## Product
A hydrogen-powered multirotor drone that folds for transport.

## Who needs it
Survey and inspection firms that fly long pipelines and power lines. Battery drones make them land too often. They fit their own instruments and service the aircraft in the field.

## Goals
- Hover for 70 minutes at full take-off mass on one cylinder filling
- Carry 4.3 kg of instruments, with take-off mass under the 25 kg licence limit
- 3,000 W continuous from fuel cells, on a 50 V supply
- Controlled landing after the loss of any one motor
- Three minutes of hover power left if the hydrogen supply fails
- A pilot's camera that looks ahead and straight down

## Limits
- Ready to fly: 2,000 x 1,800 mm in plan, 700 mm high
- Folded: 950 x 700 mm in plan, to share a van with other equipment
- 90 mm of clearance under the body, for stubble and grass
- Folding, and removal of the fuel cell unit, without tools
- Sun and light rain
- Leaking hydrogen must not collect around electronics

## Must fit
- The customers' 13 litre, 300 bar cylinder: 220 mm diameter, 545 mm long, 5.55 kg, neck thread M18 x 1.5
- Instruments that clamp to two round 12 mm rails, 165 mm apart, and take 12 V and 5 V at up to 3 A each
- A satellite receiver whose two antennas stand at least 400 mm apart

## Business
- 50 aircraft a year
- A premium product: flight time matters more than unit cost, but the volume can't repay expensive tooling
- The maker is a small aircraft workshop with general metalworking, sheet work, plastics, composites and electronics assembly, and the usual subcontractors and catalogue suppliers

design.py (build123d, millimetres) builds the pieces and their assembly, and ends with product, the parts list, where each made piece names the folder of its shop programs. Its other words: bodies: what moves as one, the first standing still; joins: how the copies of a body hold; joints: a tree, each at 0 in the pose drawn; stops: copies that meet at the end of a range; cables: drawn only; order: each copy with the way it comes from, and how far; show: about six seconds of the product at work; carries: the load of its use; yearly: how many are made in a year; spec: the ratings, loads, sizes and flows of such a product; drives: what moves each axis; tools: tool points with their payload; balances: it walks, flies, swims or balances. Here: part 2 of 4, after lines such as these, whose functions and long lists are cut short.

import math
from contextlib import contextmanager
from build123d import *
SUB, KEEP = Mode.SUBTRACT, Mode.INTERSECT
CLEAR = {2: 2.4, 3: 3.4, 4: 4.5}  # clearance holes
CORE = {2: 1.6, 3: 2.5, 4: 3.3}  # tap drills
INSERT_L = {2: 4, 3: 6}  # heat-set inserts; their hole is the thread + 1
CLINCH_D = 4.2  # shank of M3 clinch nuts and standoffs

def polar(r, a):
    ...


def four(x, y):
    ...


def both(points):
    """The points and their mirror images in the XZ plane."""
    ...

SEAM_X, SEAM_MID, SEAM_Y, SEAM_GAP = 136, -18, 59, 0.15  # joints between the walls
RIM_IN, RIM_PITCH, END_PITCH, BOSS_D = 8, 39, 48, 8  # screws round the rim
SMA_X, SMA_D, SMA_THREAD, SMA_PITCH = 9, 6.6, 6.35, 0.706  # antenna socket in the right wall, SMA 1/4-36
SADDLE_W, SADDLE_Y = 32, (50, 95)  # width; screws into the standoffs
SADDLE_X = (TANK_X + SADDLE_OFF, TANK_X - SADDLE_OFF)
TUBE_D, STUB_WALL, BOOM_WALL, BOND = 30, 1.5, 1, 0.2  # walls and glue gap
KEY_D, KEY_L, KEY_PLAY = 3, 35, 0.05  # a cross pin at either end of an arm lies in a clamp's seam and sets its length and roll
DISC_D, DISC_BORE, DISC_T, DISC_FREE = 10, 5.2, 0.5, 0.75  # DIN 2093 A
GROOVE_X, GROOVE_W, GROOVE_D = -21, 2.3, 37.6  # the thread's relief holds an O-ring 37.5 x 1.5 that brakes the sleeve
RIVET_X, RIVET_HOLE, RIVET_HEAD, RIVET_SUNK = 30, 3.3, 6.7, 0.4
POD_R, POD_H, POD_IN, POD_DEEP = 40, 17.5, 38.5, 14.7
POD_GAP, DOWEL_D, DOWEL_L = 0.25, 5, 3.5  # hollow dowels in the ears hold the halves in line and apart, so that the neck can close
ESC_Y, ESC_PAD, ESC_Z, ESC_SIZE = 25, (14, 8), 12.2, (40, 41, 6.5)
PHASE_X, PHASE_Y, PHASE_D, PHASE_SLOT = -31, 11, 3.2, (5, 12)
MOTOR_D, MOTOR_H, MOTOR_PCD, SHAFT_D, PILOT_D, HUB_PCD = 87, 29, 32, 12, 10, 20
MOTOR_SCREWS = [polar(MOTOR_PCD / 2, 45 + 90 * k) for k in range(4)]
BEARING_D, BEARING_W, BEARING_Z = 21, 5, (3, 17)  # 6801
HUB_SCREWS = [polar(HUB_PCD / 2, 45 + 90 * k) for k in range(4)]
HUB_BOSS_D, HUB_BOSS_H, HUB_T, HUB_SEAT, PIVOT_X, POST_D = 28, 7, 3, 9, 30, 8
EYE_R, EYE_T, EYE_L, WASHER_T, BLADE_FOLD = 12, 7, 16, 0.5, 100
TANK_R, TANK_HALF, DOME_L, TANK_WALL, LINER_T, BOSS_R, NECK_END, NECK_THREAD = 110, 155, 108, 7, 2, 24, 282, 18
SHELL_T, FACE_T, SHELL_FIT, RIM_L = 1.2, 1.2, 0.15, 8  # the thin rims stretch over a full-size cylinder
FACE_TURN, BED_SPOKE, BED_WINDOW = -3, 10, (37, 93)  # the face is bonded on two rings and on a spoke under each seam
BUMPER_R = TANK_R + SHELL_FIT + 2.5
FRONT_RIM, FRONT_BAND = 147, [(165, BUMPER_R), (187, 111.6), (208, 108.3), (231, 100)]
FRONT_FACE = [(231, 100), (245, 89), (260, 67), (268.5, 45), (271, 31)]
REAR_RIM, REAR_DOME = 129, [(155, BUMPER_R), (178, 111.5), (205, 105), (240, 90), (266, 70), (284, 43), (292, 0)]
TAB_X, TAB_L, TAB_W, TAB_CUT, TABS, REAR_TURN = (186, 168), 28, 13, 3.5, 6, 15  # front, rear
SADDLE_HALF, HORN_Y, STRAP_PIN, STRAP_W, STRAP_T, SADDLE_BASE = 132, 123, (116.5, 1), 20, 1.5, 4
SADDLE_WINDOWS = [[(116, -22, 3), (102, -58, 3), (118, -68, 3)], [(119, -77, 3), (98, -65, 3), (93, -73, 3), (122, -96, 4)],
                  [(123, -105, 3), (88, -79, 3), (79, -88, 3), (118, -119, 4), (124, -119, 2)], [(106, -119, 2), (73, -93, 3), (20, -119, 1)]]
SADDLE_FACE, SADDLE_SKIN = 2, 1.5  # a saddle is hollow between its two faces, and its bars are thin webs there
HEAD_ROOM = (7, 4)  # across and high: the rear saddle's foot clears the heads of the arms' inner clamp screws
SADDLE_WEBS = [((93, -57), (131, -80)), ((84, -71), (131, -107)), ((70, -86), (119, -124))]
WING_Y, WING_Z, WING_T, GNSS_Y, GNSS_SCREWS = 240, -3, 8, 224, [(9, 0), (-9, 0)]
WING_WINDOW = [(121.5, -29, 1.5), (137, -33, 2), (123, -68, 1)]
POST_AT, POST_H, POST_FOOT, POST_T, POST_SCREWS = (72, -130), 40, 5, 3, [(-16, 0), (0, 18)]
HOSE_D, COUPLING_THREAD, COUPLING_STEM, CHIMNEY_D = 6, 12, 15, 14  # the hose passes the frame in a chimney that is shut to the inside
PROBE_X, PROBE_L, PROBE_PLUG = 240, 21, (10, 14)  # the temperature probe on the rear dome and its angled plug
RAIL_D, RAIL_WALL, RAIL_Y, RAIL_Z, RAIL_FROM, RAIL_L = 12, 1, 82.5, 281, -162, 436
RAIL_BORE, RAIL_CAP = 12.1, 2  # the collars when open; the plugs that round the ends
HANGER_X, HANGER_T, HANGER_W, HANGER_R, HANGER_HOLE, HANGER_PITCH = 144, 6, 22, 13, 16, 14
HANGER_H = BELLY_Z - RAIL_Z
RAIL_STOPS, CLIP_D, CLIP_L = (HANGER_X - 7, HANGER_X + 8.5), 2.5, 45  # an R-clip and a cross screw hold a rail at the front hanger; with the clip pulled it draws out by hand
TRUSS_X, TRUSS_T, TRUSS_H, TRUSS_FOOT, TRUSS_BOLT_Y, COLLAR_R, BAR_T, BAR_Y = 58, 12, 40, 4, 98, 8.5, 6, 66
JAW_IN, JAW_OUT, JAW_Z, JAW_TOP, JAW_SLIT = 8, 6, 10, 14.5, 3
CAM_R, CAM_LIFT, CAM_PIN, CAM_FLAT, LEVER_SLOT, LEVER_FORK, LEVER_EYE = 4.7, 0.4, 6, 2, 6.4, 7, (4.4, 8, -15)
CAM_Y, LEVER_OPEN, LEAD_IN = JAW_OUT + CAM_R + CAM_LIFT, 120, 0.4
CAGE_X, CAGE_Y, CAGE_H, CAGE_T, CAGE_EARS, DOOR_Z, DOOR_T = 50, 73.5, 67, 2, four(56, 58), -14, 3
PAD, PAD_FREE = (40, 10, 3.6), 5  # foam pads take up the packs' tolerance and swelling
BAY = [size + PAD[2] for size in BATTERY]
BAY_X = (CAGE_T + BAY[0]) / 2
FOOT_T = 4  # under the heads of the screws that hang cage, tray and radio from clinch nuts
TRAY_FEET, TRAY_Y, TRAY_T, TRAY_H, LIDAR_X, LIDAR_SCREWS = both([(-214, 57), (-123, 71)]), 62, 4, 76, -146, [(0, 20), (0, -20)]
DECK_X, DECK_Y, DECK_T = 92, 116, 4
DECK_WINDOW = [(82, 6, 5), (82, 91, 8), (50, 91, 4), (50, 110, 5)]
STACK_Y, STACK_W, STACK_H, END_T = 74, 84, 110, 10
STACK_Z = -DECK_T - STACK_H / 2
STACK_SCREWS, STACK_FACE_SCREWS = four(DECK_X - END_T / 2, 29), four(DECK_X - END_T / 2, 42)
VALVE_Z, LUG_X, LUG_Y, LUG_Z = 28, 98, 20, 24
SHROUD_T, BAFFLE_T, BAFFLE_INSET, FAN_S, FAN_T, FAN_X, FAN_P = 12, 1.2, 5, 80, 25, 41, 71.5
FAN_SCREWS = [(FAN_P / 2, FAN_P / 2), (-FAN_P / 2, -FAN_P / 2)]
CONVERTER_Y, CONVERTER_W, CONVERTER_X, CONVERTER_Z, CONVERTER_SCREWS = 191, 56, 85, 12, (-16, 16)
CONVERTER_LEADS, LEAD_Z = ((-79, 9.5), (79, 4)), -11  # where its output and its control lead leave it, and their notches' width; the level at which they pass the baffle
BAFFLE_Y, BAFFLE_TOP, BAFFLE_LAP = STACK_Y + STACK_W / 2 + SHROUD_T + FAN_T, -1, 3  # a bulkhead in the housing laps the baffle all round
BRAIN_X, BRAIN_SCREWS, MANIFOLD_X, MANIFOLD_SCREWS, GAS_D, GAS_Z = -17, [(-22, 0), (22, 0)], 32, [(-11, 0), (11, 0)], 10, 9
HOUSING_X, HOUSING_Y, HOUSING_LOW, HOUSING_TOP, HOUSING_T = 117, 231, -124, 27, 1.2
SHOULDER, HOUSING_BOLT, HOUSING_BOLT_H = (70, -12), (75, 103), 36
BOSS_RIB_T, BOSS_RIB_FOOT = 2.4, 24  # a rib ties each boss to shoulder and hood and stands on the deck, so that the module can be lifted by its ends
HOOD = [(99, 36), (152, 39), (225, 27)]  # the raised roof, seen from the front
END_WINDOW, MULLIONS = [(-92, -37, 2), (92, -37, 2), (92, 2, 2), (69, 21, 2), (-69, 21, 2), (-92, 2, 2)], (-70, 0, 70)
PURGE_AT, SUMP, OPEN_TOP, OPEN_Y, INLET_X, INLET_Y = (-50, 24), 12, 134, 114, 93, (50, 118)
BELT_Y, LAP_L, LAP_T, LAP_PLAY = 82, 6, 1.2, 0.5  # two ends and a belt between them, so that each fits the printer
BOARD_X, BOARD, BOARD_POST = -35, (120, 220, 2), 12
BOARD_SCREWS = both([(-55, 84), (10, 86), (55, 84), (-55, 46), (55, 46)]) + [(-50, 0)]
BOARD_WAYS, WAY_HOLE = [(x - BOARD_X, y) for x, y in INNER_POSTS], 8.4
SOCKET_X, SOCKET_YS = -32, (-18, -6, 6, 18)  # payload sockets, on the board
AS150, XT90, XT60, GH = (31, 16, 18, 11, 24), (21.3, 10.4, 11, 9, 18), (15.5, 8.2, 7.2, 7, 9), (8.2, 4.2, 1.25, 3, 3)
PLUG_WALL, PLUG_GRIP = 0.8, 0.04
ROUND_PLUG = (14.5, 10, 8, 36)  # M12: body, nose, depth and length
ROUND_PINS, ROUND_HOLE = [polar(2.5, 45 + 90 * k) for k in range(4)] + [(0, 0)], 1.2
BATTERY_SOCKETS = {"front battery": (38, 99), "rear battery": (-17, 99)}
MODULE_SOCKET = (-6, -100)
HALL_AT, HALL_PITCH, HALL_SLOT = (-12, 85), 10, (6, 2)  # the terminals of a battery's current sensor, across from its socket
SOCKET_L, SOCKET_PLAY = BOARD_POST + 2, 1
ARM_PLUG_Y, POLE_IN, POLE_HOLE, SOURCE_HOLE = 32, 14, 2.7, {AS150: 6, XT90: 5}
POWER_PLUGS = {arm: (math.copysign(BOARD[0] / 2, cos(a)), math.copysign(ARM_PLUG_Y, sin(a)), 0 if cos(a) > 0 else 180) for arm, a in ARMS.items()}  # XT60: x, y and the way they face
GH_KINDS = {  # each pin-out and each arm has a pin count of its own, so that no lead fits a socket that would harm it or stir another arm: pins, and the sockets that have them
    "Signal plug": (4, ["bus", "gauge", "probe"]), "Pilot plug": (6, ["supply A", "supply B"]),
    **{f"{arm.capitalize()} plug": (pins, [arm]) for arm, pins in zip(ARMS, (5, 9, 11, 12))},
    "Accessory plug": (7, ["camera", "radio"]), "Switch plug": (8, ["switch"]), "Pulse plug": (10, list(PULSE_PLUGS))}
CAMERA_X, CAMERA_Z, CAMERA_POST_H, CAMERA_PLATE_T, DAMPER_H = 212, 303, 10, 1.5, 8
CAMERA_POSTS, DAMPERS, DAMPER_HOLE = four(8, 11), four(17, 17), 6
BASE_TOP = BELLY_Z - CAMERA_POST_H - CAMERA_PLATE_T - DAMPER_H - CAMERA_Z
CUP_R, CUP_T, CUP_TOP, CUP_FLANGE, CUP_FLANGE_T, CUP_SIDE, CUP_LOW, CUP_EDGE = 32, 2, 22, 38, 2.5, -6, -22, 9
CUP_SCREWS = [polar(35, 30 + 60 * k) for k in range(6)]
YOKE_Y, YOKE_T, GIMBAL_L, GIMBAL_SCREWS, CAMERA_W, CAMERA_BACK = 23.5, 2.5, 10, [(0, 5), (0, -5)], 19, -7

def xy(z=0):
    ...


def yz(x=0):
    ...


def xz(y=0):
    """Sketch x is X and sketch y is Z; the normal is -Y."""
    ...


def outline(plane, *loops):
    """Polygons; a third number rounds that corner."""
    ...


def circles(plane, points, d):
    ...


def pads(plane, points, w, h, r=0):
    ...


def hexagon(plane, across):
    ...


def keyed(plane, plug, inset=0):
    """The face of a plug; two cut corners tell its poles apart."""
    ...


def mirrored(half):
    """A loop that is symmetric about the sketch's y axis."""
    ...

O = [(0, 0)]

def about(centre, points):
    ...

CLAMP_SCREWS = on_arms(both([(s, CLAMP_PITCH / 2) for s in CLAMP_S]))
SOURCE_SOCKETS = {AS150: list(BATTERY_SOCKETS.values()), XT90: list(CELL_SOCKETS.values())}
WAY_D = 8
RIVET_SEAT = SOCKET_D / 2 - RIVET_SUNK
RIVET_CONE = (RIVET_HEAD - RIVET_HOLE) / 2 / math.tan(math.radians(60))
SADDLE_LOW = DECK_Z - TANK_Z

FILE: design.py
def saddle_plan(flank):
    z = STRAP_PIN[1]
    with BuildSketch() as plan:
        add(outline(xy(), [(0, SADDLE_LOW), (SADDLE_HALF, SADDLE_LOW), *flank, (HORN_Y, z + 6, 5), (TANK_R + 0.5, z + 6, 3), (TANK_R + 0.5, z - 8), (0, z - 8)]))
        Circle(TANK_R, mode=SUB)
    return plan.sketch


def saddle_hollow(flank):
    """It opens into the windows; the horn, the screws' seats and the antenna's seat stay solid."""
    with BuildSketch(yz()) as hollow:
        add(saddle_plan(flank))
        offset(amount=-SADDLE_SKIN)
        for a, b in SADDLE_WEBS:
            SlotCenterPoint((Vector(a) + Vector(b)) / 2, b, SADDLE_SKIN, mode=SUB)
        add(pads(xy(), [(STRAP_PIN[0], 0)], 20, 22), mode=SUB)
        add(pads(xy(), [(y, SADDLE_LOW) for y in SADDLE_Y], 12, 2 * SADDLE_BASE), mode=SUB)
        add(pads(xy(), [(GNSS_Y + 10, WING_Z)], 36, 3 * WING_T), mode=SUB)
    return hollow.sketch


def saddle(flank):
    """One side of a saddle with the given outer edge."""
    y, z = STRAP_PIN
    with BuildPart() as part:
        extrude(yz() * saddle_plan(flank), SADDLE_W / 2, both=True)
        extrude(saddle_hollow(flank), SADDLE_W / 2 - SADDLE_FACE, both=True, mode=SUB)
        extrude(outline(yz(), *SADDLE_WINDOWS), SADDLE_W, both=True, mode=SUB)
        extrude(pads(yz(), [(y, z + 3)], 16, 18), STRAP_W / 2 + 0.5, both=True, mode=SUB)  # fork for the strap
        extrude(circles(yz(), [STRAP_PIN], CLEAR[4]), SADDLE_W, both=True, mode=SUB)
        extrude(circles(xy(SADDLE_LOW), [(0, y) for y in SADDLE_Y], CLEAR[3]), SADDLE_BASE, mode=SUB)
        extrude(circles(xy(SADDLE_LOW + SADDLE_BASE), [(0, y) for y in SADDLE_Y], 7), TANK_R, mode=SUB)  # driver's way
    return part.part


def make_rear_saddle():
    heads = [(x - SADDLE_X[1], y) for x, y in CLAMP_SCREWS if abs(x - SADDLE_X[1]) < (SADDLE_W + HEAD_ROOM[0]) / 2]
    with BuildPart() as rear:
        add(saddle([(HORN_Y, -10)]))
        mirror(about=Plane.XZ)
        extrude(circles(xy(SADDLE_LOW), heads, HEAD_ROOM[0]), HEAD_ROOM[1], mode=SUB)
    return rear.part


def make_front_saddle():
    """One of two halves, with the wing that carries a positioning antenna."""
    under = WING_Z - WING_T
    wing = [(134, -58, 25), (150, -28, 25), (180, under, 40), (WING_Y, under), (WING_Y, WING_Z), (182, WING_Z, 50), (135, -24, 12), (HORN_Y, -10)]
    with BuildPart() as front:
        add(saddle(wing))
        split(bisect_by=xz(SEAM_GAP), keep=Keep.BOTTOM)
        extrude(outline(yz(), WING_WINDOW), SADDLE_W, both=True, mode=SUB)
        extrude(circles(xy(WING_Z), about((0, GNSS_Y), GNSS_SCREWS), CLEAR[3]), -WING_T, mode=SUB)
        extrude(circles(xy(WING_Z), [(0, GNSS_Y)], WAY_D + 1), -WING_T, mode=SUB)
        extrude(circles(xy(under), [(0, GNSS_Y - 16)], 6), WING_T / 2, mode=SUB)  # lets the powder out
    return front.part


def inward(points, depth):
    """A dome's profile, so much further in."""
    out = []
    for k, (x, r) in enumerate(points):
        a, b = points[max(k - 1, 0)], points[min(k + 1, len(points) - 1)]
        way = Vector(b[0] - a[0], b[1] - a[1]).normalized() if r else Vector(0, -1)
        out.append((x + depth * way.Y, r - depth * way.X))
    return out


def tab_slots(x):
    """The U-shaped slot round one of a bumper's catch tabs."""
    with BuildSketch(xy(TANK_R - 12)) as slots:
        with Locations((x + TAB_L / 2, 0)):
            Rectangle(TAB_L, TAB_W)
        with Locations((x + TAB_L / 2 + TAB_CUT, 0)):
            Rectangle(TAB_L, TAB_W - 2 * TAB_CUT, mode=SUB)
    return slots.sketch


LIP_R, FACE_SEAT = TANK_R + SHELL_FIT, inward(FRONT_FACE, FACE_T)


def bed_windows():
    with BuildSketch(yz()) as windows:
        Circle(BED_WINDOW[1])
        Circle(BED_WINDOW[0], mode=SUB)
        for turn in (FACE_TURN, FACE_TURN + 90):
            Rectangle(2 * TANK_R, BED_SPOKE, rotation=turn, mode=SUB)
    return windows.sketch


def make_front_bumper():
    lining, bed = inward(FRONT_BAND, SHELL_T)[:-1], inward(FRONT_FACE, FACE_T + SHELL_T)
    with BuildPart() as bumper:
        with BuildSketch():
            with BuildLine():
                Polyline(lining[0], (FRONT_RIM + RIM_L + 2, lining[0][1]), (FRONT_RIM + RIM_L, LIP_R), (FRONT_RIM, LIP_R), (FRONT_RIM, BUMPER_R), FRONT_BAND[0])
                Spline(*FRONT_BAND)
                Line(FRONT_FACE[0], FACE_SEAT[0])
                Spline(*FACE_SEAT)  # bed of the red face
                Polyline(FACE_SEAT[-1], FRONT_FACE[-1], (FRONT_FACE[-1][0], BOSS_R + 0.3), (bed[-1][0], BOSS_R + 0.3), bed[-1])
                Spline(*bed)
                Spline(*lining, bed[0])
            make_face()
        revolve(axis=Axis.X)
        extrude(bed_windows(), NECK_END, mode=SUB)
        for k in range(TABS):
            extrude(tab_slots(TAB_X[0]).rotate(Axis.X, 360 / TABS * k), 20, mode=SUB)
    return bumper.part


def make_bumper_face():
    """A quarter of the front bumper's face."""
    with BuildPart() as face:
        with BuildSketch():
            with BuildLine():
                Spline(*FRONT_FACE)
                Line(FRONT_FACE[-1], FACE_SEAT[-1])
                Spline(*FACE_SEAT)
                Line(FACE_SEAT[0], FRONT_FACE[0])
            make_face()
        revolve(axis=Axis.X, revolution_arc=90)
        extrude(circles(yz(), O, 2 * FACE_SEAT[0][1] - 0.4), NECK_END, mode=KEEP)
        extrude(circles(yz(), O, 2 * FRONT_FACE[-1][1] + 0.4), NECK_END, mode=SUB)
        extrude(pads(yz(), [(TANK_R / 2 + 0.6, TANK_R / 2 + 0.6)], TANK_R, TANK_R), NECK_END, mode=KEEP)  # seams
    return face.part


def make_rear_bumper():
    lining = inward(REAR_DOME, SHELL_T)
    with BuildPart() as bumper:
        with BuildSketch():
            with BuildLine():
                Polyline(lining[0], (REAR_RIM + RIM_L + 2, lining[0][1]), (REAR_RIM + RIM_L, LIP_R), (REAR_RIM, LIP_R), (REAR_RIM, BUMPER_R), REAR_DOME[0])
                Spline(*REAR_DOME, tangents=((1, 0), (0, -1)))
                Line(REAR_DOME[-1], lining[-1])
                Spline(*lining, tangents=((1, 0), (0, -1)))
            make_face()
        revolve(axis=Axis.X)
        for k in range(TABS):
            extrude(tab_slots(TAB_X[1]).rotate(Axis.X, 360 / TABS * k), 20, mode=SUB)
        extrude(circles(xy().rotated((-REAR_TURN, 0, 0)), [(PROBE_X, 0)], WAY_D), -TANK_R, mode=SUB)  # for the probe
    return bumper.part


def make_hose_post():
    """An open bracket, so that both joints of the coupling lie in the free air."""
    near, far = -6, 9 + POST_T
    with BuildPart() as post:
        extrude(outline(xy(), [(-21, near, 3), (far, near, 1), (far, 23, 3), (-6, 23, 3), (-6, far, 2), (-21, far, 3)]), POST_FOOT)
        extrude(outline(yz(far), [(near, 0), (far, 0), (far, POST_H), (near + 2, POST_H), (near + 6, POST_H / 2, 20), (near, POST_FOOT)]), -POST_T)  # ribs
        extrude(outline(xz(far), [(-14, 0), (far, 0), (far, POST_H), (-6, POST_H), (-2, POST_H / 2, 20), (-14, POST_FOOT)]), POST_T)
        extrude(outline(xy(POST_H), [(-9, -9, 8), (0, -9), (far, near + 2), (far, far), (-9, far, 2)]), -POST_T - 1)  # shelf
        extrude(circles(xy(POST_H), O, COUPLING_THREAD + 0.4), -POST_T - 1, mode=SUB)
        extrude(circles(xy(), O, WAY_D), POST_FOOT, mode=SUB)
        extrude(circles(xy(), POST_SCREWS, CLEAR[3]), POST_FOOT, mode=SUB)
    return post.part


# ---- Rail set; origins are on the rail's axis
HANGER_THREAD = 11


def make_hanger():
    with BuildPart() as hanger:
        with BuildSketch(yz()) as plan:
            Circle(HANGER_R)
            with Locations((0, HANGER_H / 2)):
                Rectangle(HANGER_W, HANGER_H)
            fillet([v for v in plan.vertices() if 0 < v.Y < HANGER_R], 5)
            Circle(HANGER_HOLE / 2, mode=SUB)
            with Locations(*[(0, 22 + 16 * k) for k in range(3)]):
                RectangleRounded(14, 12, 3.5, mode=SUB)
        extrude(amount=HANGER_T / 2, both=True)
        extrude(circles(xy(HANGER_H), both([(0, HANGER_PITCH / 2)]), 3), -HANGER_THREAD, mode=SUB)
        extrude(circles(xy(HANGER_H), both([(0, HANGER_PITCH / 2)]), CORE[3]), -HANGER_THREAD - 2, mode=SUB)
    return hanger.part


def make_truss():
    low, foot, rails = -TRUSS_H, TRUSS_FOOT - TRUSS_H, [(RAIL_Y, 0), (-RAIL_Y, 0)]
    half = [(TRUSS_BOLT_Y + 7, low), (TRUSS_BOLT_Y + 7, foot, 1.5), (81, foot, 4), (79, -22, 12), (RAIL_Y + 3, -3), (RAIL_Y - 4, -3), (73, -14, 3), (0, -23, 100)]
    window = [(1.5, low + 3, 2.2), (75, low + 3, 3), (73.5, -17, 3), (2.5, -26, 2.2)]
    jaws = [(RAIL_Y - JAW_IN, 0), (RAIL_Y + JAW_OUT, 0), (RAIL_Y + JAW_OUT, JAW_TOP, 0.5), (RAIL_Y - JAW_IN, JAW_TOP, 1.5)]
    with BuildPart() as truss:
        with BuildSketch(yz()) as plan:
            add(outline(xy(), mirrored(half)))
            add(circles(xy(), rails, 2 * COLLAR_R))
            fillet([v for v in plan.vertices() if abs(math.hypot(abs(v.X) - RAIL_Y, v.Y) - COLLAR_R) < 0.01 and v.Y < -3], 2.2)
            add(outline(xy(), jaws, [(-y, *rest) for y, *rest in jaws[::-1]]))
            add(outline(xy(), window, [(-y, z, r) for y, z, r in window]), mode=SUB)
            add(circles(xy(), rails, RAIL_BORE), mode=SUB)
        extrude(amount=TRUSS_T / 2, both=True)
        chamfer([e for e in truss.edges().filter_by(GeomType.CIRCLE) if abs(e.radius - RAIL_BORE / 2) < 0.01], LEAD_IN)
        for side in (1, -1):
            extrude(pads(yz(side * BAR_T / 2), O, 2 * BAR_Y, 3 * TRUSS_H), side * TRUSS_T, mode=SUB)  # the bars are slimmer than the legs
            extrude(pads(yz(), [(side * RAIL_Y, JAW_TOP)], JAW_SLIT, 2 * JAW_TOP), TRUSS_T, both=True, mode=SUB)
            extrude(circles(xz(side * RAIL_Y), [(0, JAW_Z)], CLEAR[3]), -side * JAW_OUT, mode=SUB)
            extrude(circles(xz(side * RAIL_Y), [(0, JAW_Z)], 3), side * JAW_IN, mode=SUB)
        extrude(circles(xy(low), both([(0, TRUSS_BOLT_Y)]), CLEAR[4]), TRUSS_FOOT, mode=SUB)
    return truss.part


def make_lever():
    """The origin is on the pivot. Shut, the cam stands just past centre and the tail lies on the collar; open, its heel meets the jaw."""
    lies, heel = COLLAR_R - CAM_Y, Vector(JAW_OUT - CAM_Y, 3.5).rotate(Axis.Z, -LEVER_OPEN)
    with BuildPart() as lever:
        with BuildSketch(yz()):
            add(outline(xy(), [(lies, 0), (lies, -13, 12), (2.5, -22, 1), (5, -20.5, 1), (1.5, -11, 12), (heel.X, heel.Y), (1, 4)]))
            add(circles(xy(), [(-CAM_LIFT, 0.1)], 2 * CAM_R))
            Circle(CAM_PIN / 2, mode=SUB)
        extrude(amount=TRUSS_T / 2, both=True)
        extrude(pads(xy(-LEVER_FORK), O, LEVER_SLOT, 4 * CAM_R), 2 * LEVER_FORK, mode=SUB)  # fork round the screw
        extrude(pads(xz(), [(0, LEVER_EYE[2])], *LEVER_EYE[:2], LEVER_EYE[0]), 2 * CAM_R, both=True, mode=SUB)
    return lever.part


def make_lever_pin():
    with BuildPart() as pin:
        extrude(circles(yz(), O, CAM_PIN - 0.05), TRUSS_T / 2, both=True)
        chamfer(pin.edges().filter_by(GeomType.CIRCLE), 0.3)
        extrude(pads(xy(CAM_FLAT), O, 6, 2 * CAM_PIN), CAM_PIN, mode=SUB)  # seat of the screw's head
        extrude(circles(xy(), O, CLEAR[3] - 0.2), CAM_PIN, both=True, mode=SUB)
    return pin.part


# ---- Battery cage and rear tray; origins are on the bottom plate's underside
DOOR_SCREWS = [(CAGE_EARS[0][0], DOOR_Z), (-CAGE_EARS[0][0], DOOR_Z)]
PACK_X = BAY_X + PAD[2] / 2


def make_battery_cage():
    w, length, h = BAY
    ear_x, ear_y = CAGE_EARS[0]
    with BuildPart() as cage:
        extrude(pads(xy(), O, 2 * CAGE_X, 2 * CAGE_Y), -CAGE_H)
        for side in (1, -1):
            extrude(outline(xz(side * CAGE_Y), mirrored([(ear_x + 5, 0), (ear_x + 5, DOOR_Z - 6), (CAGE_X, DOOR_Z - 24)])), side * (CAGE_Y - ear_y + 5))
        extrude(pads(xz(CAGE_Y), [(s * BAY_X, CAGE_T - CAGE_H + h / 2) for s in (1, -1)], w, h), length, mode=SUB)
        extrude(pads(xy(), O, 2 * (CAGE_X - CAGE_T), 2 * (CAGE_Y - CAGE_T - PAD[1])), CAGE_T - CAGE_H + h, mode=SUB)  # room for screw heads above
        extrude(pads(xy(), [(s * BAY_X, y) for s in (1, -1) for y in (-30, 30)], 30, 46, 5), -CAGE_H, mode=SUB)
        extrude(pads(xz(-CAGE_Y), [(18 * k, -35) for k in range(-2, 3)], 11, 48, 11), -CAGE_T, mode=SUB)
        extrude(pads(yz(), [(20 * k, -35) for k in range(-2, 3)], 12, 48, 12), CAGE_X, both=True, mode=SUB)
        extrude(circles(xy(), CAGE_EARS, CLEAR[3]), -FOOT_T, mode=SUB)
        extrude(circles(xy(-FOOT_T), CAGE_EARS, 6.4), -CAGE_H, mode=SUB)
        extrude(circles(xz(CAGE_Y), DOOR_SCREWS, 4), INSERT_L[3] + 1, mode=SUB)
    return cage.part


def make_battery_door():
    """A bar across both packs; their leads and pull tabs pass under it."""
    ear = CAGE_EARS[0][0] + 5
    with BuildPart() as door:
        extrude(outline(xz(), mirrored([(CAGE_X, DOOR_Z - 24, 5), (ear, DOOR_Z - 6, 3), (ear, -6, 3)])), -DOOR_T)
        extrude(circles(xz(), DOOR_SCREWS, CLEAR[3]), -DOOR_T, mode=SUB)
    return door.part


def make_rear_tray():
    (rear, _), (front, _) = TRAY_FEET[0], TRAY_FEET[2]
    knee = LIDAR_X - 26
    with BuildPart() as tray:
        for side in (1, -1):
            extrude(outline(xz(side * TRAY_Y), [(rear - 5, 0), (rear - 5, -10), (knee, -TRAY_H, 6), (front + 4, -TRAY_H, 4), (front + 4, 0)]), -side * TRAY_T)
        extrude(outline(xz(), [(rear + 4, 0), (rear + 4, -9), (knee + 4, 10 - TRAY_H, 5), (front - 4, 10 - TRAY_H, 4), (front - 4, 0)]), 2 * TRAY_Y, both=True, mode=SUB)
        extrude(pads(xy(-TRAY_H), [(LIDAR_X, 0)], 36, 2 * TRAY_Y), 3)
        extrude(pads(xy(), TRAY_FEET, 9, 14, 2), -FOOT_T)
        extrude(circles(xy(), TRAY_FEET, CLEAR[3]), -FOOT_T, mode=SUB)
        extrude(pads(xy(-TRAY_H), [(LIDAR_X, 0)], 16, 29, 16), 3, mode=SUB)  # the rangefinder looks down through here
        extrude(circles(xy(-TRAY_H), about((LIDAR_X, 0), LIDAR_SCREWS), CLEAR[3]), 3, mode=SUB)
    return tray.part


# ---- Fuel cell module
DECK_TAPPED = four(TRUSS_X, TRUSS_BOLT_Y) + four(*HOUSING_BOLT)
DECK_STACK = about((0, STACK_Y), STACK_SCREWS) + about((0, -STACK_Y), STACK_SCREWS)
DECK_SMALL = about((BRAIN_X, 0), BRAIN_SCREWS) + about((MANIFOLD_X, 0), MANIFOLD_SCREWS)


def make_module_deck():
    with BuildPart() as deck:
        extrude(pads(xy(), O, 2 * DECK_X, 2 * DECK_Y, 4), -DECK_T)
        extrude(outline(xy(), mirrored(DECK_WINDOW), mirrored([(x, -y, r) for x, y, r in DECK_WINDOW])), -DECK_T, mode=SUB)  # air inlets
        extrude(pads(xy(), [(MANIFOLD_X, 0)], MANIFOLD[0] + 2, 26, 5), -DECK_T)
        extrude(circles(xy(), DECK_TAPPED, 4), -DECK_T, mode=SUB)
        extrude(circles(xy(), DECK_STACK, CLEAR[4]), -DECK_T, mode=SUB)
        extrude(circles(xy(), DECK_SMALL, CLEAR[3]), -DECK_T, mode=SUB)
        extrude(pads(xy(), [(MANIFOLD_X, -1.5)], GAS_D + 1, GAS_D + 5, 1), -DECK_T, mode=SUB)  # for the manifold's elbow
    return deck.part


FAN_BOLTS = about((FAN_X, 0), FAN_SCREWS) + about((-FAN_X, 0), FAN_SCREWS)
ARM_REACH = CONVERTER_Y - STACK_Y - STACK_W / 2

def make_shroud():
    """The origin is the middle of the stack's outlet face. A baffle at the fans' outlet keeps the hot air from the inlets; two arms carry the converter."""
    high, wide, face, fans = STACK_H - 16, 2 * (DECK_X - END_T), SHROUD_T + FAN_T, 2 * FAN_X + FAN_S + 0.6
    with BuildPart() as shroud:
        extrude(Pos(0, face, -STACK_Z) * housing_section(BAFFLE_INSET), BAFFLE_T)
        split(bisect_by=xy(BAFFLE_TOP - STACK_Z), keep=Keep.BOTTOM)
        extrude(circles(xz(face), [(LUG_X, LUG_Z), (-LUG_X, LUG_Z)] + STACK_FACE_SCREWS, 6.5), BAFFLE_T, mode=SUB)  # for the stack's leads and a driver
        for x, width in CONVERTER_LEADS:
            extrude(pads(xz(face), [(x, -STACK_Z)], width, 5 - 2 * LEAD_Z), BAFFLE_T, mode=SUB)
        extrude(pads(xz(face), both([(0, FAN_S / 2 + 0.3 + BAFFLE_T / 2)]), fans, BAFFLE_T), FAN_T)  # webs over and under the fans
        extrude(pads(xz(face), O, fans, FAN_S + 0.6), FAN_T, mode=SUB)
        extrude(circles(xy(), [(x, SHROUD_T + FAN_T / 2) for x in (-10, 10)], WAY_D), FAN_S, mode=SUB)  # for the fans' leads
        extrude(pads(xz(), O, 2 * DECK_X, high), -SHROUD_T)
        extrude(pads(xz(), O, wide - 1, high), 1.7)  # lips that reach to the cells
        extrude(pads(xz(-2), O, 2 * (DECK_X - BAFFLE_T), high - 2 * BAFFLE_T), -SHROUD_T, mode=SUB)
        extrude(pads(xz(), STACK_FACE_SCREWS, 8, 8), -SHROUD_T)
        extrude(pads(xz(), [(side * (CONVERTER_X + 1), 0) for side in (1, -1)], BAFFLE_T, high), -SHROUD_T)  # ribs behind the arms
        extrude(circles(xz(SHROUD_T), FAN_BOLTS, BOSS_D), INSERT_L[3] + 2)
        extrude(circles(xz(SHROUD_T), [(FAN_X, 0), (-FAN_X, 0)], FAN_S - 4), 2, mode=SUB)
        extrude(circles(xz(SHROUD_T), FAN_BOLTS, 4), INSERT_L[3] + 2, mode=SUB)
        extrude(circles(xz(), STACK_FACE_SCREWS, CLEAR[3]), -SHROUD_T, mode=SUB)
        for side in (1, -1):
            arm = [(SHROUD_T, -30), (ARM_REACH + 22, CONVERTER_Z - 6, 4), (ARM_REACH + 22, CONVERTER_Z + 6, 4), (SHROUD_T, CONVERTER_Z + 6)]
            extrude(outline(yz(side * CONVERTER_X), arm), side * 4)
            extrude(outline(yz(side * CONVERTER_X), [(SHROUD_T + 4, -21, 2), (ARM_REACH - 4, CONVERTER_Z - 8, 1), (SHROUD_T + 4, CONVERTER_Z + 1, 2)]), side * 4, mode=SUB)
        extrude(circles(yz(), [(ARM_REACH + y, CONVERTER_Z) for y in CONVERTER_SCREWS], CLEAR[3]), DECK_X, both=True, mode=SUB)
    return shroud.part


def housing_section(inset):
    x, low, top = HOUSING_X - inset, HOUSING_LOW + inset, HOUSING_TOP - inset
    return outline(xz(), mirrored([(x, low, 30 - inset), (x, SHOULDER[1] - 0.4 * inset, 22 - inset), (SHOULDER[0] - 0.4 * inset, top, 8 - inset)]))


def housing_body(inset):
    """Half of the housing, from the middle out to its end; with an inset, the room inside."""
    low = HOUSING_LOW + inset
    with BuildPart() as body:
        extrude(housing_section(inset), inset - HOUSING_Y)
        fillet(body.faces().sort_by(Axis.Y)[-1].edges(), 5 - inset)
        extrude(pads(xy(low), [(0, 150)], 176 - 2 * inset, 100 - 2 * inset, 45 - inset), -SUMP)  # sump
        fillet(body.faces().sort_by(Axis.Z)[0].edges(), 7 - inset)
    return body.part


def hood(inset):
    (y0, z0), (y1, z1), (y2, z2) = HOOD
    with BuildPart() as roof:
        extrude(outline(xy(), mirrored([(83 - inset, y0 + inset, 3), (83 - inset, y0 + 10, 3), (70 - inset, y1 + 25, 50), (69 - inset, y2 - inset)])), z1)
        extrude(outline(yz(), [(y0, 0), (y0, z0 - inset), (y0 + 10, z0 - inset), (y1, z1 - inset), (y2, z2 - inset), (y2, 0)]), HOUSING_X, both=True, mode=KEEP)
    return roof.part


def air_inlets():
    """Ellipses on the shoulders."""
    slope = Vector(HOUSING_X - SHOULDER[0], 0, SHOULDER[1] - HOUSING_TOP).normalized()
    height = SHOULDER[1] + (INLET_X - HOUSING_X) * slope.Z / slope.X
    with BuildSketch(*[Plane((side * INLET_X, 0, height), x_dir=(0, 1, 0), z_dir=(-side * slope.Z, 0, slope.X)) for side in (1, -1)]) as inlets:
        with Locations(*[(side * y, 0) for y in INLET_Y for side in (1, -1)]):
            Ellipse(17, 10)
    return inlets.sketch


def bulkhead():
    """A funnel across the housing, whose lip laps the baffle from outside; the converter passes its opening."""
    y, deep = BAFFLE_Y + LAP_PLAY, 2 * HOUSING_TOP
    x, low, top = HOUSING_X - BAFFLE_INSET - BAFFLE_LAP, HOUSING_LOW + BAFFLE_INSET + BAFFLE_LAP, BAFFLE_TOP - BAFFLE_LAP
    corner, cut, across = 22, 16, 1.5 * HOUSING_T

    def mouth(along, grown):
        return outline(xz(y + along), mirrored([(x + grown, low - grown, corner + grown), (x + grown, top - cut + 0.4 * grown), (x - cut + 0.4 * grown, top + grown)]))

    with BuildPart() as funnel:
        loft([mouth(0, BAFFLE_LAP), mouth(HOUSING_T + BAFFLE_LAP - across, BAFFLE_LAP), mouth(HOUSING_T + deep, across + deep)], ruled=True)
        loft([mouth(0, 0), mouth(HOUSING_T, 0), mouth(HOUSING_T + deep, deep)], ruled=True, mode=SUB)
        add(housing_body(HOUSING_T / 2) + hood(HOUSING_T / 2), mode=KEEP)
    return funnel.part


def hood_strip(width, inset, start):
    """Along the middle of the hood, what lies outside its inset skin."""
    with BuildPart() as strip:
        extrude(pads(xy(start), [(0, HOUSING_Y / 2)], width, HOUSING_Y), HOUSING_TOP)
        add(hood(inset), mode=SUB)
    return strip.part


def boss_ribs():
    """Their outer edges rise at 45 degrees, and print without support."""
    (x, y), high = HOUSING_BOLT, HOOD[1][1]
    inner, outer = y - BOSS_RIB_FOOT / 2, y + BOSS_RIB_FOOT / 2
    with BuildPart() as ribs:
        for side in (1, -1):
            extrude(outline(yz(side * x), [(inner, 0), (outer, 0), (outer + high, high), (inner, high)]), BOSS_RIB_T / 2, both=True)
        add(housing_body(HOUSING_T / 2) + hood(HOUSING_T / 2), mode=KEEP)
    return ribs.part


def make_housing_end():
    bolts = [HOUSING_BOLT, (-HOUSING_BOLT[0], HOUSING_BOLT[1])]
    with BuildPart() as half:
        add([housing_body(0), hood(0)])
        add([housing_body(HOUSING_T), hood(HOUSING_T)], mode=SUB)
        add(hood_strip(4, 2 * HOUSING_T, HOUSING_TOP - 2) & hood(HOUSING_T / 2))  # rib behind the seam
        add(hood_strip(0.8, 0.3, HOUSING_TOP + 0.5), mode=SUB)  # seam
        add(bulkhead())
        add(boss_ribs())
        extrude(circles(xy(), bolts, 9), HOUSING_BOLT_H - 1)
        extrude(circles(xy(), bolts, CLEAR[4]), HOUSING_BOLT_H + 5, mode=SUB)
        extrude(pads(xy(), O, OPEN_TOP, 2 * OPEN_Y), 2 * HOUSING_TOP, mode=SUB)  # open under the rails and the levers' swing
        extrude(pads(xy(), O, 108, 2 * HOOD[1][0]), 2 * HOUSING_TOP, mode=SUB)
        extrude(outline(xz(HOUSING_Y), END_WINDOW), HOUSING_T + 3, mode=SUB)
        extrude(pads(xz(HOUSING_Y), [(x, (END_WINDOW[0][1] + END_WINDOW[3][1]) / 2) for x in MULLIONS], 3, END_WINDOW[3][1] - END_WINDOW[0][1] + 1), HOUSING_T + 2)
        extrude(air_inlets(), 2 * HOUSING_T, both=True, mode=SUB)
        extrude(circles(xy(HOUSING_LOW - SUMP), [(0, BAFFLE_Y - 15), (0, BAFFLE_Y + 30)], WAY_D), HOUSING_T, mode=SUB)  # drains
        split(bisect_by=xz(BELT_Y), keep=Keep.BOTTOM)
    return half.part


def make_housing_belt():
    """Its two laps lie inside the ends."""
    lap, inside = HOUSING_T + LAP_PLAY, HOUSING_T + LAP_PLAY + LAP_T
    with BuildPart() as belt:
        extrude(housing_section(0), BELT_Y - SEAM_GAP, both=True)
        extrude(housing_section(lap), BELT_Y + LAP_L, both=True)
        extrude(housing_section(HOUSING_T), BELT_Y - 3, both=True, mode=SUB)
        extrude(housing_section(inside), BELT_Y + LAP_L, both=True, mode=SUB)
        extrude(pads(xy(), O, OPEN_TOP, HOUSING_Y), 2 * HOUSING_TOP, mode=SUB)
        extrude(air_inlets(), 2 * HOUSING_T, both=True, mode=SUB)
        extrude(circles(xy(HOUSING_LOW), [PURGE_AT, (-PURGE_AT[0], -PURGE_AT[1])], WAY_D), inside, mode=SUB)  # purge lines
    return belt.part


# ---- Camera
def make_camera_plate():
    with BuildPart() as plate:
        extrude(pads(xy(), O, 48, 48, 7), CAMERA_PLATE_T)
        extrude(circles(xy(), DAMPERS, DAMPER_HOLE), CAMERA_PLATE_T, mode=SUB)
        extrude(circles(xy(), CAMERA_POSTS, CLEAR[3]), CAMERA_PLATE_T, mode=SUB)
        extrude(circles(xy(), O, WAY_D), CAMERA_PLATE_T, mode=SUB)
    return plate.part


def make_camera_base():
    with BuildPart() as base:
        extrude(circles(xy(CUP_TOP), O, 2 * CUP_R + 4), BASE_TOP - CUP_TOP)
        extrude(circles(xy(CUP_TOP), CUP_SCREWS, 6.5), 8)
        extrude(circles(xy(CUP_TOP), O, 2 * (CUP_R - CUP_T)), BASE_TOP - CUP_TOP - CAMERA_PLATE_T, mode=SUB)
        extrude(outline(xz(YOKE_Y), mirrored([(9, -9, 8), (9, BASE_TOP - 1)])), -YOKE_T)  # arm of the tilt motor
        extrude(circles(xz(YOKE_Y), GIMBAL_SCREWS, CLEAR[2]), -YOKE_T, mode=SUB)
        extrude(circles(xy(CUP_TOP), CUP_SCREWS, 3), INSERT_L[2] + 2, mode=SUB)
        extrude(circles(xy(BASE_TOP), DAMPERS, DAMPER_HOLE), -CAMERA_PLATE_T, mode=SUB)
        extrude(circles(xy(BASE_TOP), O, WAY_D + 4), DAMPER_H / 2, taper=10)  # the leads' spout
        extrude(circles(xy(BASE_TOP), O, WAY_D), DAMPER_H / 2, both=True, mode=SUB)
        seam = xy(BASE_TOP - CAMERA_PLATE_T)
        extrude(circles(seam, O, 2 * CUP_FLANGE) - circles(seam, O, 2 * CUP_R + 3), -0.6, mode=SUB)  # seam under the lid
    return base.part


def cup_wall(inset):
    """Side and bottom of the cup as radius, height and corner radius."""
    return [(CUP_R - inset, CUP_SIDE - 7 + 0.7 * inset, CUP_EDGE - inset), (15, CUP_LOW + inset, 26 - inset), (0, CUP_LOW + inset)]


def make_camera_cup():
    under = CUP_TOP - CUP_FLANGE_T
    with BuildPart() as cup:
        revolve(outline(xz(), [(CUP_R - CUP_T, CUP_TOP), (CUP_FLANGE, CUP_TOP), (CUP_FLANGE, under), (CUP_R, under), *cup_wall(0), *cup_wall(CUP_T)[::-1]]))
        extrude(circles(xy(CUP_TOP), CUP_SCREWS, CLEAR[2]), -CUP_FLANGE_T, mode=SUB)
    return cup.part


CAMERA_SCREWS = [(0, 6), (0, -6)]


def make_camera_cradle():
    side, back = YOKE_Y - GIMBAL_L, CAMERA_BACK - 2
    with BuildPart() as cradle:
        extrude(outline(xy(), [(back, -6), (CAMERA_BACK, -6), (CAMERA_BACK, CAMERA_W / 2), (7, CAMERA_W / 2), (7, side), (back, side)]), 9, both=True)
        extrude(circles(xz(side), GIMBAL_SCREWS, CLEAR[2]), 2, mode=SUB)
        extrude(circles(xz(side - 2), GIMBAL_SCREWS, 4.4), 3, mode=SUB)
        extrude(circles(yz(back), CAMERA_SCREWS, CLEAR[2]), 2, mode=SUB)
    return cradle.part


def make_power_board():
    with BuildPart() as board:
        extrude(pads(xy(), O, *BOARD[:2], 3), BOARD[2])
        extrude(circles(xy(), BOARD_SCREWS, 3.2), BOARD[2], mode=SUB)
        extrude(circles(xy(), BOARD_WAYS, WAY_HOLE), BOARD[2], mode=SUB)
        poles = [tuple((Location((x, y, 0), (0, 0, turn)) * Pos(-POLE_IN, side * XT60[2] / 2)).position)[:2] for x, y, turn in POWER_PLUGS.values() for side in (1, -1)]
        extrude(circles(xy(), poles, POLE_HOLE), BOARD[2], mode=SUB)
        for plug, spots in SOURCE_SOCKETS.items():
            extrude(circles(xy(), [(x + side * plug[2] / 2, y) for x, y in spots for side in (1, -1)], SOURCE_HOLE[plug]), BOARD[2], mode=SUB)
        extrude(circles(xy(), [(SOCKET_X + x, y) for x in (2.5, -2.5) for y in SOCKET_YS], 1.8), BOARD[2], mode=SUB)  # XT30
        extrude(circles(xy(), about(MODULE_SOCKET, ROUND_PINS), ROUND_HOLE), BOARD[2], mode=SUB)
        terminals = [(x + HALL_AT[0] + side * HALL_PITCH / 2, HALL_AT[1]) for x, _ in BATTERY_SOCKETS.values() for side in (1, -1)]
        extrude(pads(xy(), terminals, *HALL_SLOT, HALL_SLOT[1]), BOARD[2], mode=SUB)
    return board.part


# ---- Standard parts
CAP_HEAD = {2: (3.8, 1.5), 3: (5.5, 2.5), 4: (7, 3)}  # ISO 4762: head and key
BUTTON_HEAD = {3: (5.7, 1.65, 2), 4: (7.6, 2.2, 2.5)}  # ISO 7380: head, height and key
LOCK_NUT = {3: (5.5, 2.4, 4), 4: (7, 3.2, 5)}  # ISO 10511: across flats, hexagon, height


def make_cap_screw(d, length):
    head, key = CAP_HEAD[d]
    with BuildPart() as screw:
        extrude(circles(xy(), O, head), d)
        extrude(circles(xy(), O, d), -length)
        extrude(hexagon(xy(d), key), -0.55 * d, mode=SUB)
    return screw.part


def make_button_screw(d, length):
    head, high, key = BUTTON_HEAD[d]
    with BuildPart() as screw:
        revolve(outline(xz(), [(0, -length), (d / 2, -length), (d / 2, 0), (head / 2, 0), (head / 2, 0.15 * high), (0.42 * head, 0.6 * high), (0.22 * head, high), (0, high)]))
        extrude(hexagon(xy(high), key), -0.6 * high, mode=SUB)
    return screw.part


def make_lock_nut(d):
    across, flats, high = LOCK_NUT[d]
    with BuildPart() as nut:
        extrude(hexagon(xy(), across), flats)
        extrude(circles(xy(), O, across - 0.3), high)
        extrude(circles(xy(), O, d), high, mode=SUB)
    return nut.part


def ring(outside, bore, high):
    with BuildPart() as part:
        extrude(circles(xy(), O, outside), high)
        extrude(circles(xy(), O, bore), high, mode=SUB)
    return part.part


def make_insert(d):
    return ring(d + 1, d, -INSERT_L[d])


def make_clinch_nut():
    with BuildPart() as nut:
        extrude(circles(xy(), O, 6.3), 1.5)
        extrude(circles(xy(), O, CLINCH_D), -0.9)
        extrude(circles(xy(), O, 3), 1.5, both=True, mode=SUB)
    return nut.part


def make_clinch_standoff():
    return ring(CLINCH_D, 3, BOARD_POST)


def make_blade_washer():
    return ring(20, POST_D + 0.2, WASHER_T)


def make_hollow_dowel():
    return ring(DOWEL_D, 3.2, DOWEL_L)


def make_standoff(length):
    with BuildPart() as post:
        extrude(hexagon(xy(), 5.5), length)
        extrude(circles(xy(), O, 3), length, mode=SUB)
    return post.part


def dowel_pin(d, length, edge):
    with BuildPart() as pin:
        extrude(circles(xy(), O, d), length)
        chamfer(pin.edges().filter_by(GeomType.CIRCLE), edge)
    return pin.part


def make_key_pin():
    return dowel_pin(KEY_D, KEY_L, 0.3)


def make_disc_spring():
    """Drawn unloaded; the origin is at half its height."""
    low, high = -DISC_FREE / 2, DISC_FREE / 2
    with BuildPart() as disc:
        revolve(outline(xz(), [(DISC_D / 2, low), (DISC_D / 2, low + DISC_T), (DISC_BORE / 2, high), (DISC_BORE / 2, high - DISC_T)]))
    return disc.part


def make_rail_clip():
    """An R-clip; its straight leg lies on the x axis, and the rail that it grips runs along z."""
    grip, loop, bend, y = (RAIL_D + CLIP_D) / 2, 2.4 * CLIP_D, 2 * CLIP_D, 3.2 * CLIP_D
    x = math.sqrt((grip + bend) ** 2 - y ** 2)
    back = -x - math.sqrt((bend + loop) ** 2 - (y - loop) ** 2)
    f, g, tip = loop / (loop + bend), grip / (grip + bend), CLIP_L + back - loop - CLIP_D / 2
    with BuildPart() as clip:
        with BuildLine() as wire:
            leg = Line((tip, 0), (back, 0))
            for end in ((back - f * (x + back), loop + f * (y - loop)), (-g * x, g * y), (g * x, g * y), (x + 0.77 * bend, y - 0.64 * bend)):
                leg = TangentArc(leg @ 1, end, tangent=leg % 1)
        sweep(circles(yz(tip), O, CLIP_D), wire.line)
    return clip.part


def make_rail_plug():
    r, shank = RAIL_D / 2 - LEAD_IN, RAIL_D / 2 - RAIL_WALL + 0.02
    with BuildPart() as plug:
        revolve(outline(xz(), [(0, RAIL_CAP), (r, RAIL_CAP, 1.5), (r, 0), (shank, 0), (shank, -7.5), (shank - 0.5, -8), (shank - 1.5, -8), (shank - 1.5, 0), (0, 0)]))
    return plug.part


def make_foam_pad():  # drawn as it is squeezed
    with BuildPart() as pad:
        extrude(pads(xy(), O, *PAD[:2]), PAD[2])
    return pad.part


def make_o_ring():
    with BuildPart() as seal:
        Torus(GROOVE_D / 2 + 0.7, 0.75)
    return seal.part


def make_rivet():
    grip = RIVET_SEAT - TUBE_D / 2 + STUB_WALL + 0.1
    with BuildPart() as rivet:
        revolve(outline(xz(), [(1, 0), (RIVET_HEAD / 2, 0), (1.6, -RIVET_CONE - 0.03), (1.6, -grip), (2.3, -grip - 0.3), (2.3, -grip - 1.5), (1.6, -grip - 2.5), (0, -grip - 2.5), (0, -0.5), (1, -0.5)]))
    return rivet.part


def make_grommet(hole, bore, panel):
    """It is pushed in from above, its small lip first."""
    r, t, lip = hole / 2, panel / 2, 0.8
    with BuildPart() as grommet:
        revolve(outline(xz(), [(bore / 2, -t - 2), (r - 0.5, -t - 2), (r + lip, -t - 0.4), (r + lip, -t), (r, -t), (r, t), (r + 2.5, t), (r + 2.5, t + 2, 1), (bore / 2, t + 2)]))
    return grommet.part


def make_phase_bush():
    """It lines the slot in the pod's floor; the origin is under its lip."""
    w, length = PHASE_SLOT
    with BuildPart() as bush:
        extrude(pads(xy(), O, w - 0.05, length - 0.05, w), POD_H - POD_DEEP - 0.1)
        extrude(pads(xy(), O, w + 1.2, length + 1.2, length), -0.6)
        extrude(pads(xy(), O, w - 1.2, length - 1.2, w), POD_H, both=True, mode=SUB)
    return bush.part


def thin_nut(across, d, high):
    with BuildPart() as nut:
        extrude(hexagon(xy(), across), high)
        extrude(circles(xy(), O, d), high, mode=SUB)
    return nut.part


def make_antenna_nut():
    return thin_nut(8, SMA_THREAD, 2)


def make_coupling_nut():
    return thin_nut(COUPLING_THREAD + 2, COUPLING_THREAD, 3)


PLUG_OUT, PLUG_Z, SIGNAL_H = 12, XT60[1] / 2, 7


def make_power_plug():
    """An XT60 socket with its plug in it; the origin is on the board's edge."""
    with BuildPart() as plug:
        extrude(keyed(Plane((-16, 0, PLUG_Z), x_dir=(0, 1, 0), z_dir=(1, 0, 0)), XT60), 18.4)
        extrude(keyed(Plane((0, 0, PLUG_Z), x_dir=(0, 1, 0), z_dir=(1, 0, 0)), XT60, 0.5), PLUG_OUT)
    return plug.part


def keyed_plug(size):
    """The origin is on the mouth of its socket."""
    with BuildPart() as plug:
        extrude(keyed(xy(), size, PLUG_WALL - PLUG_GRIP / 2), 0.2 - size[3])
        extrude(keyed(xy(), size), size[4])
    return plug.part


def keyed_mouth(plane, size):
    """The room for a plug's nose, behind the mouth that lies in this plane."""
    with BuildPart() as room:
        extrude(keyed(plane, size, PLUG_WALL), -size[3])
    return room.part


def keyed_socket(size):
    """The origin is on the board's underside."""
    with BuildPart() as socket:
        extrude(keyed(xy(), size), -SOCKET_L)
        add(keyed_mouth(Plane((0, 0, -SOCKET_L), x_dir=(1, 0, 0), z_dir=(0, 0, -1)), size), mode=SUB)
    return socket.part


def round_plug(size, tight=PLUG_GRIP):
    """The origin is on the mouth of its socket; its key is left out."""
    body, nose, depth, length = size
    grip = (nose + tight) / 2
    with BuildPart() as plug:
        revolve(outline(xz(), [(0, 0.2 - depth), (grip - LEAD_IN, 0.2 - depth), (grip, 0.6 - depth), (grip, 0), (body / 2, 0), (body / 2, 0.6 * length), (body / 4, length), (0, length)]))
    return plug.part


def make_module_socket():
    body, nose, depth, _ = ROUND_PLUG
    with BuildPart() as socket:
        extrude(circles(xy(), O, body), -SOCKET_L)
        extrude(circles(xy(-SOCKET_L), O, nose), depth, mode=SUB)
    return socket.part


SMA_STUB, SMA_IN, SMA_L = 6, 4, 14


def make_sma_plug():
    """The origin is on the end of its socket; SMA 1/4-36."""
    with BuildPart() as plug:
        extrude(hexagon(xy(-SMA_IN), 8), 7)
        extrude(circles(xy(), O, 4.5), SMA_L - SMA_IN)
        extrude(circles(xy(), O, SMA_THREAD), -SMA_IN, mode=SUB)
    return plug.part


PROBE_R = TANK_R * math.sqrt(1 - ((PROBE_X - WAY_D / 2 - TANK_HALF) / DOME_L) ** 2)


def make_temperature_probe():
    """The origin is on its tip."""
    d, out = PROBE_PLUG
    with BuildPart() as probe:
        extrude(circles(xy(), O, WAY_D - 0.2), PROBE_L)
        extrude(circles(xy(PROBE_L), O, d), d)
        extrude(circles(xz(), [(0, PROBE_L + d / 2)], d - 2), -out)
    return probe.part


def gh_width(pins):
    return GH[0] + GH[2] * (pins - 4)


def signal_plug(kind):
    width = gh_width(GH_KINDS[kind][0])
    with BuildPart() as plug:
        extrude(pads(xy(), O, width, GH[1]), 4)
        extrude(pads(xy(), O, width - 2, 3.2), SIGNAL_H)
    return plug.part


def make_damper():
    r, t, h = DAMPER_HOLE / 2, CAMERA_PLATE_T, DAMPER_H / 2
    half = [(1.5, h + t + 1.5), (r + 1.5, h + t + 1.5, 0.7), (r + 1.5, h + t), (r, h + t), (r, h), (r + 3, h, 2)]
    with BuildPart() as damper:
        revolve(outline(xz(), half + [(p[0], -p[1], *p[2:]) for p in half[::-1]]))
    return damper.part


# ---- Bought units
def make_motor_base():
    with BuildPart() as base:
        extrude(circles(xy(), O, 2 * POD_R - 4), 3.8)
        extrude(circles(xy(), O, MOTOR_PCD + 8), 5.5)
        extrude(circles(xy(), O, BEARING_D + 5), BEARING_Z[1] + BEARING_W)
        for k in range(4):
            extrude(outline(xy(), [(*polar(r, 153 + 90 * k + a), 2) for r, a in ((24, -20), (36, -22), (36, 0), (36, 22), (24, 20))]), 4, mode=SUB)
        extrude(circles(xy(), O, BEARING_D - 2), MOTOR_H, mode=SUB)
        extrude(circles(xy(), O, BEARING_D), BEARING_Z[0] + BEARING_W, mode=SUB)
        extrude(circles(xy(BEARING_Z[1]), O, BEARING_D), BEARING_W, mode=SUB)
        extrude(circles(xy(), MOTOR_SCREWS, 4), 5.5, mode=SUB)
    return base.part


def make_motor_stator():  # 36 wound teeth on an 81 x 10 stack
    with BuildPart() as stator:
        with BuildSketch(xy(8.5)):
            Circle(40.5)
            with PolarLocations(36, 36):
                Rectangle(12, 1.2, mode=SUB)
            with PolarLocations(20.5, 6):
                Circle(4.5, mode=SUB)
            Circle(BEARING_D / 2 + 2.5, mode=SUB)
        extrude(amount=10)
        with BuildSketch(xy(6)):
            with PolarLocations(34.5, 36, 5):
                Rectangle(8, 3.8)
        extrude(amount=15)
    return stator.part


def make_motor_bearing():
    with BuildPart() as bearing:
        add(ring(BEARING_D, SHAFT_D + 0.04, BEARING_W))
        for z in (0, BEARING_W - 0.4):
            add(Pos(0, 0, z) * ring(BEARING_D - 2.4, SHAFT_D + 2.8, 0.4), mode=SUB)  # shields
    return bearing.part


def make_motor_bell():
    r, top = MOTOR_D / 2, BEARING_Z[1] + BEARING_W
    shell = [(0, 1), (SHAFT_D / 2 + 1.3, 1), (SHAFT_D / 2 + 1.3, BEARING_Z[0] - 0.05), (SHAFT_D / 2, BEARING_Z[0] - 0.05), (SHAFT_D / 2, top + 0.05), (SHAFT_D / 2 + 1.3, top + 0.05),
             (SHAFT_D / 2 + 1.3, top + 1), (15, top + 1), (15, 26), (r - 1.3, 22.5), (r - 1.3, 4.5), (r, 4.5), (r, 20.5), (r - 0.4, 20.9), (r, 21.3), (r, 23.5), (r - 1.5, 24.7),
             (15, 28), (15, MOTOR_H), (PILOT_D / 2 - 0.02, MOTOR_H), (PILOT_D / 2 - 0.02, MOTOR_H + 2), (0, MOTOR_H + 2)]
    with BuildPart() as bell:
        revolve(outline(xz(), shell))
        with BuildSketch(xy(7.5)):
            with PolarLocations(r - 1.9, 42):
                Rectangle(1.6, 4.6)
        extrude(amount=12)  # magnets
        with BuildSketch(xy(21.5)):
            for k in range(5):
                SlotArc(Edge.make_circle(34, start_angle=72 * k, end_angle=72 * k + 36), 2.5)
        extrude(amount=7, mode=SUB)  # cooling slots
        extrude(circles(xy(MOTOR_H), HUB_SCREWS, 3), -5.5, mode=SUB)
    return bell.part


ESC_TAB_Z = ESC_Z - 6
ESC_SUPPLY, ESC_SIGNAL = (Plane((-ESC_SIZE[0] / 2, y, z), x_dir=(0, 1, 0), z_dir=(-1, 0, 0)) for y, z in ((-3, 5.2), (-15.8, 8.2)))  # its sockets face the tube
ESC_LAMP = Plane((5, 0, ESC_Z - ESC_SIZE[2] - GH[1] / 2), x_dir=(0, 1, 0), z_dir=(1, 0, 0))


def make_speed_controller():
    x, y, h = ESC_SIZE
    with BuildPart() as esc:
        extrude(pads(xy(ESC_Z), O, x, 2 * ESC_Y + 7, 10), -1.5)  # heat spreader
        extrude(pads(xy(ESC_Z), O, x, y, 1), -h)
        extrude(pads(xy(ESC_Z), [(-x / 2 + 3, PHASE_Y)], 6, 11, 1), -h - 2)  # terminals of the phases
        extrude(pads(xy(ESC_Z), [(k, s * 12) for k in (-8, 0, 8) for s in (1, -1)], 6, 7), -h - 1.5)  # transistors
        for side in (1, -1):
            extrude(circles(xz(side * 7), [(15, ESC_Z - 5.5)], 8), -side * 10)  # capacitors
        for plane, size, length in ((ESC_SUPPLY, XT60, 12), (ESC_SIGNAL, GH, 5), (ESC_LAMP, GH, 5)):
            extrude(pads(plane, O, *size[:2]), -length)
            add(keyed_mouth(plane, size), mode=SUB)
        extrude(circles(xy(ESC_Z), both([(0, ESC_Y)]), CLEAR[3]), -1.5, mode=SUB)
    return esc.part


def tank_shape(inset):
    with BuildPart() as tank:
        with BuildSketch():
            Rectangle(2 * TANK_HALF, 2 * (TANK_R - inset))
            with Locations((TANK_HALF, 0), (-TANK_HALF, 0)):
                Ellipse(DOME_L - inset, TANK_R - inset)
            split(bisect_by=Plane.XZ)
        revolve(axis=Axis.X)
    return tank.part


def make_cylinder_wrap():
    with BuildPart() as wrap:
        add(tank_shape(0))
        add(tank_shape(TANK_WALL), mode=SUB)
        extrude(circles(yz(), O, 2 * BOSS_R + 0.1), NECK_END, mode=SUB)
    return wrap.part


def make_cylinder_liner():
    with BuildPart() as liner:
        add(tank_shape(TANK_WALL + 0.05))
        add(tank_shape(TANK_WALL + LINER_T), mode=SUB)
        extrude(circles(yz(), O, 2 * BOSS_R), NECK_END, mode=SUB)
    return liner.part


def make_cylinder_boss():
    root = TANK_HALF + DOME_L - 2 * TANK_WALL - 6
    with BuildPart() as boss:
        extrude(circles(yz(root), O, 2 * BOSS_R + 18), NECK_END)
        add(tank_shape(TANK_WALL + LINER_T), mode=KEEP)  # its flange lies in the liner
        revolve(outline(xy(), [(root, 0), (root, BOSS_R), (NECK_END, BOSS_R, 2), (NECK_END, 0)]), Axis.X)
        extrude(circles(yz(), O, NECK_THREAD), NECK_END, mode=SUB)
    return boss.part


REG_PORT_X, REG_STEM, REG_SIDE, REG_OUT, REG_LOW = 20, 20, 21, 40, -54
OUTLET_THREAD, OUTLET_STEM, SENSOR_PLUG = 10, 7, (9, 8, 5, 12)  # M10 x 1; a plug with a thread M8 x 1
RELIEF_BORE, RELIEF_L = 5, 17  # at 1.5 bar the relief valve passes 2 g/s, twice what the regulator's 0.3 inlet orifice lets through a failed seat


def make_regulator():
    """The origin is on the face of the cylinder's neck, thread M18 x 1.5."""
    body = [(-REG_STEM, 2), (-REG_STEM, NECK_THREAD / 2), (0, NECK_THREAD / 2), (0, 21), (5, 21), (7, 19), (46, 19), (48, 16), (56, 16), (56, 14.5), (58, 14.5), (58, 16),
            (66, 16, 2), (66, 6), (80, 6, 1), (80, 0), (REG_PORT_X, 0), (REG_PORT_X, 2)]
    with BuildPart() as reg:
        revolve(outline(xy(), body), Axis.X)
        for z, across, high in ((22, 17, 30), (54, 13, 22), (-26, 12, REG_LOW + 26)):  # filling port above, pressure sensor below
            extrude(hexagon(Plane((REG_PORT_X, 0, z)), across), high)
        extrude(circles(xy(10), [(REG_PORT_X, 0)], 9.5), 86)
        extrude(circles(xy(-10), [(REG_PORT_X, 0)], 9.5), -20)
        extrude(circles(xy(REG_LOW), [(REG_PORT_X, 0)], SENSOR_PLUG[1]), SENSOR_PLUG[2], mode=SUB)
        extrude(hexagon(yz(66), 19), 6)
        extrude(circles(Plane((14, 10, -10), z_dir=(0, 1, -1)), O, 11), 15)  # thermal relief
        extrude(circles(xz(), [(REG_PORT_X, 0)], 15), REG_SIDE, both=True)  # the outlet and, across from it, the relief valve's port
        extrude(circles(xz(), [(REG_PORT_X, 0)], RELIEF_BORE), REG_SIDE, both=True, mode=SUB)
        for side in (1, -1):
            extrude(circles(xz(side * REG_SIDE), [(REG_PORT_X, 0)], OUTLET_THREAD), side * (OUTLET_STEM + 2), mode=SUB)
    return reg.part


def make_relief_valve():
    """It vents away from the frame, in the rotors' wash; its poppet and spring are drawn shut, in one with the body."""
    with BuildPart() as valve:
        extrude(circles(xy(), O, OUTLET_THREAD), -OUTLET_STEM)
        extrude(hexagon(xy(), 14), 8)
        extrude(circles(xy(), O, 13), RELIEF_L)
        extrude(circles(xy(4), O, RELIEF_BORE), -OUTLET_STEM - 4, mode=SUB)
        extrude(circles(xy(RELIEF_L), O, RELIEF_BORE + 2), 7 - RELIEF_L, mode=SUB)
    return valve.part


def make_outlet_fitting():
    length = REG_OUT - REG_SIDE
    with BuildPart() as fitting:
        extrude(circles(xy(), O, OUTLET_THREAD), -OUTLET_STEM)
        extrude(hexagon(xy(), 13), 7)
        extrude(circles(xy(), O, 12.5), length - 3)
        extrude(circles(xy(), O, 9), length)  # release ring
        extrude(circles(xy(), O, 4), length, both=True, mode=SUB)
    return fitting.part


def make_strap():
    y, z = STRAP_PIN
    r, leave = TANK_R + STRAP_T, 11
    tail = [polar(TANK_R + 0.05, leave + 1), polar(r, leave + 1), (y + 3, z + 1.5), (y - 1, z + 2.5)]
    with BuildPart() as strap:
        with BuildSketch(yz()):
            Circle(r)
            add(circles(xy(), O, 2 * r + 2 * STRAP_T) & outline(xy(), [(0, 0), polar(2 * r, 85), polar(2 * r, 145)]))  # folded back on its hooks
            add(circles(xy(), O, 2 * r + 7) & outline(xy(), [(0, 0), polar(2 * r, 164), polar(2 * r, 169)]))  # buckle
            add(outline(xy(), [(0, 0), polar(3 * r, leave), (0, 3 * r), polar(3 * r, 180 - leave)]), mode=KEEP)
            Circle(TANK_R, mode=SUB)
            add(outline(xy(), tail, [(-u, v) for u, v in tail]))
            add(circles(xy(), [(y, z), (-y, z)], 4.1 + 2 * STRAP_T))
            add(circles(xy(), [(y, z), (-y, z)], 4.1), mode=SUB)
        extrude(amount=STRAP_W / 2, both=True)
    return strap.part


COUPLING_Z, COUPLING_L = 7, 14


def make_hose_coupling():
    with BuildPart() as elbow:
        extrude(hexagon(xy(), COUPLING_THREAD + 2), COUPLING_Z + 6)
        extrude(circles(xy(), O, COUPLING_THREAD), -COUPLING_STEM)
        extrude(circles(yz(), [(0, COUPLING_Z)], 10.5), COUPLING_L)
        extrude(circles(xy(COUPLING_Z + 2), O, 4), -COUPLING_Z - 2 - COUPLING_STEM, mode=SUB)
        extrude(circles(yz(), [(0, COUPLING_Z)], 3.8), COUPLING_L, mode=SUB)
    return elbow.part

def make_gnss_antenna():
    with BuildPart() as antenna:
        revolve(outline(xz(), [(0, -WING_T - SMA_STUB), (SMA_THREAD / 2, -WING_T - SMA_STUB), (SMA_THREAD / 2, -WING_T), (4, -WING_T), (4, 0), (13.5, 0), (13.5, 13), (14.2, 14), (14.2, 15.5), (13.2, 16.5), (13, 58, 2), (0, 58)]))
        extrude(circles(xy(), GNSS_SCREWS, 3), 6, mode=SUB)
    return antenna.part
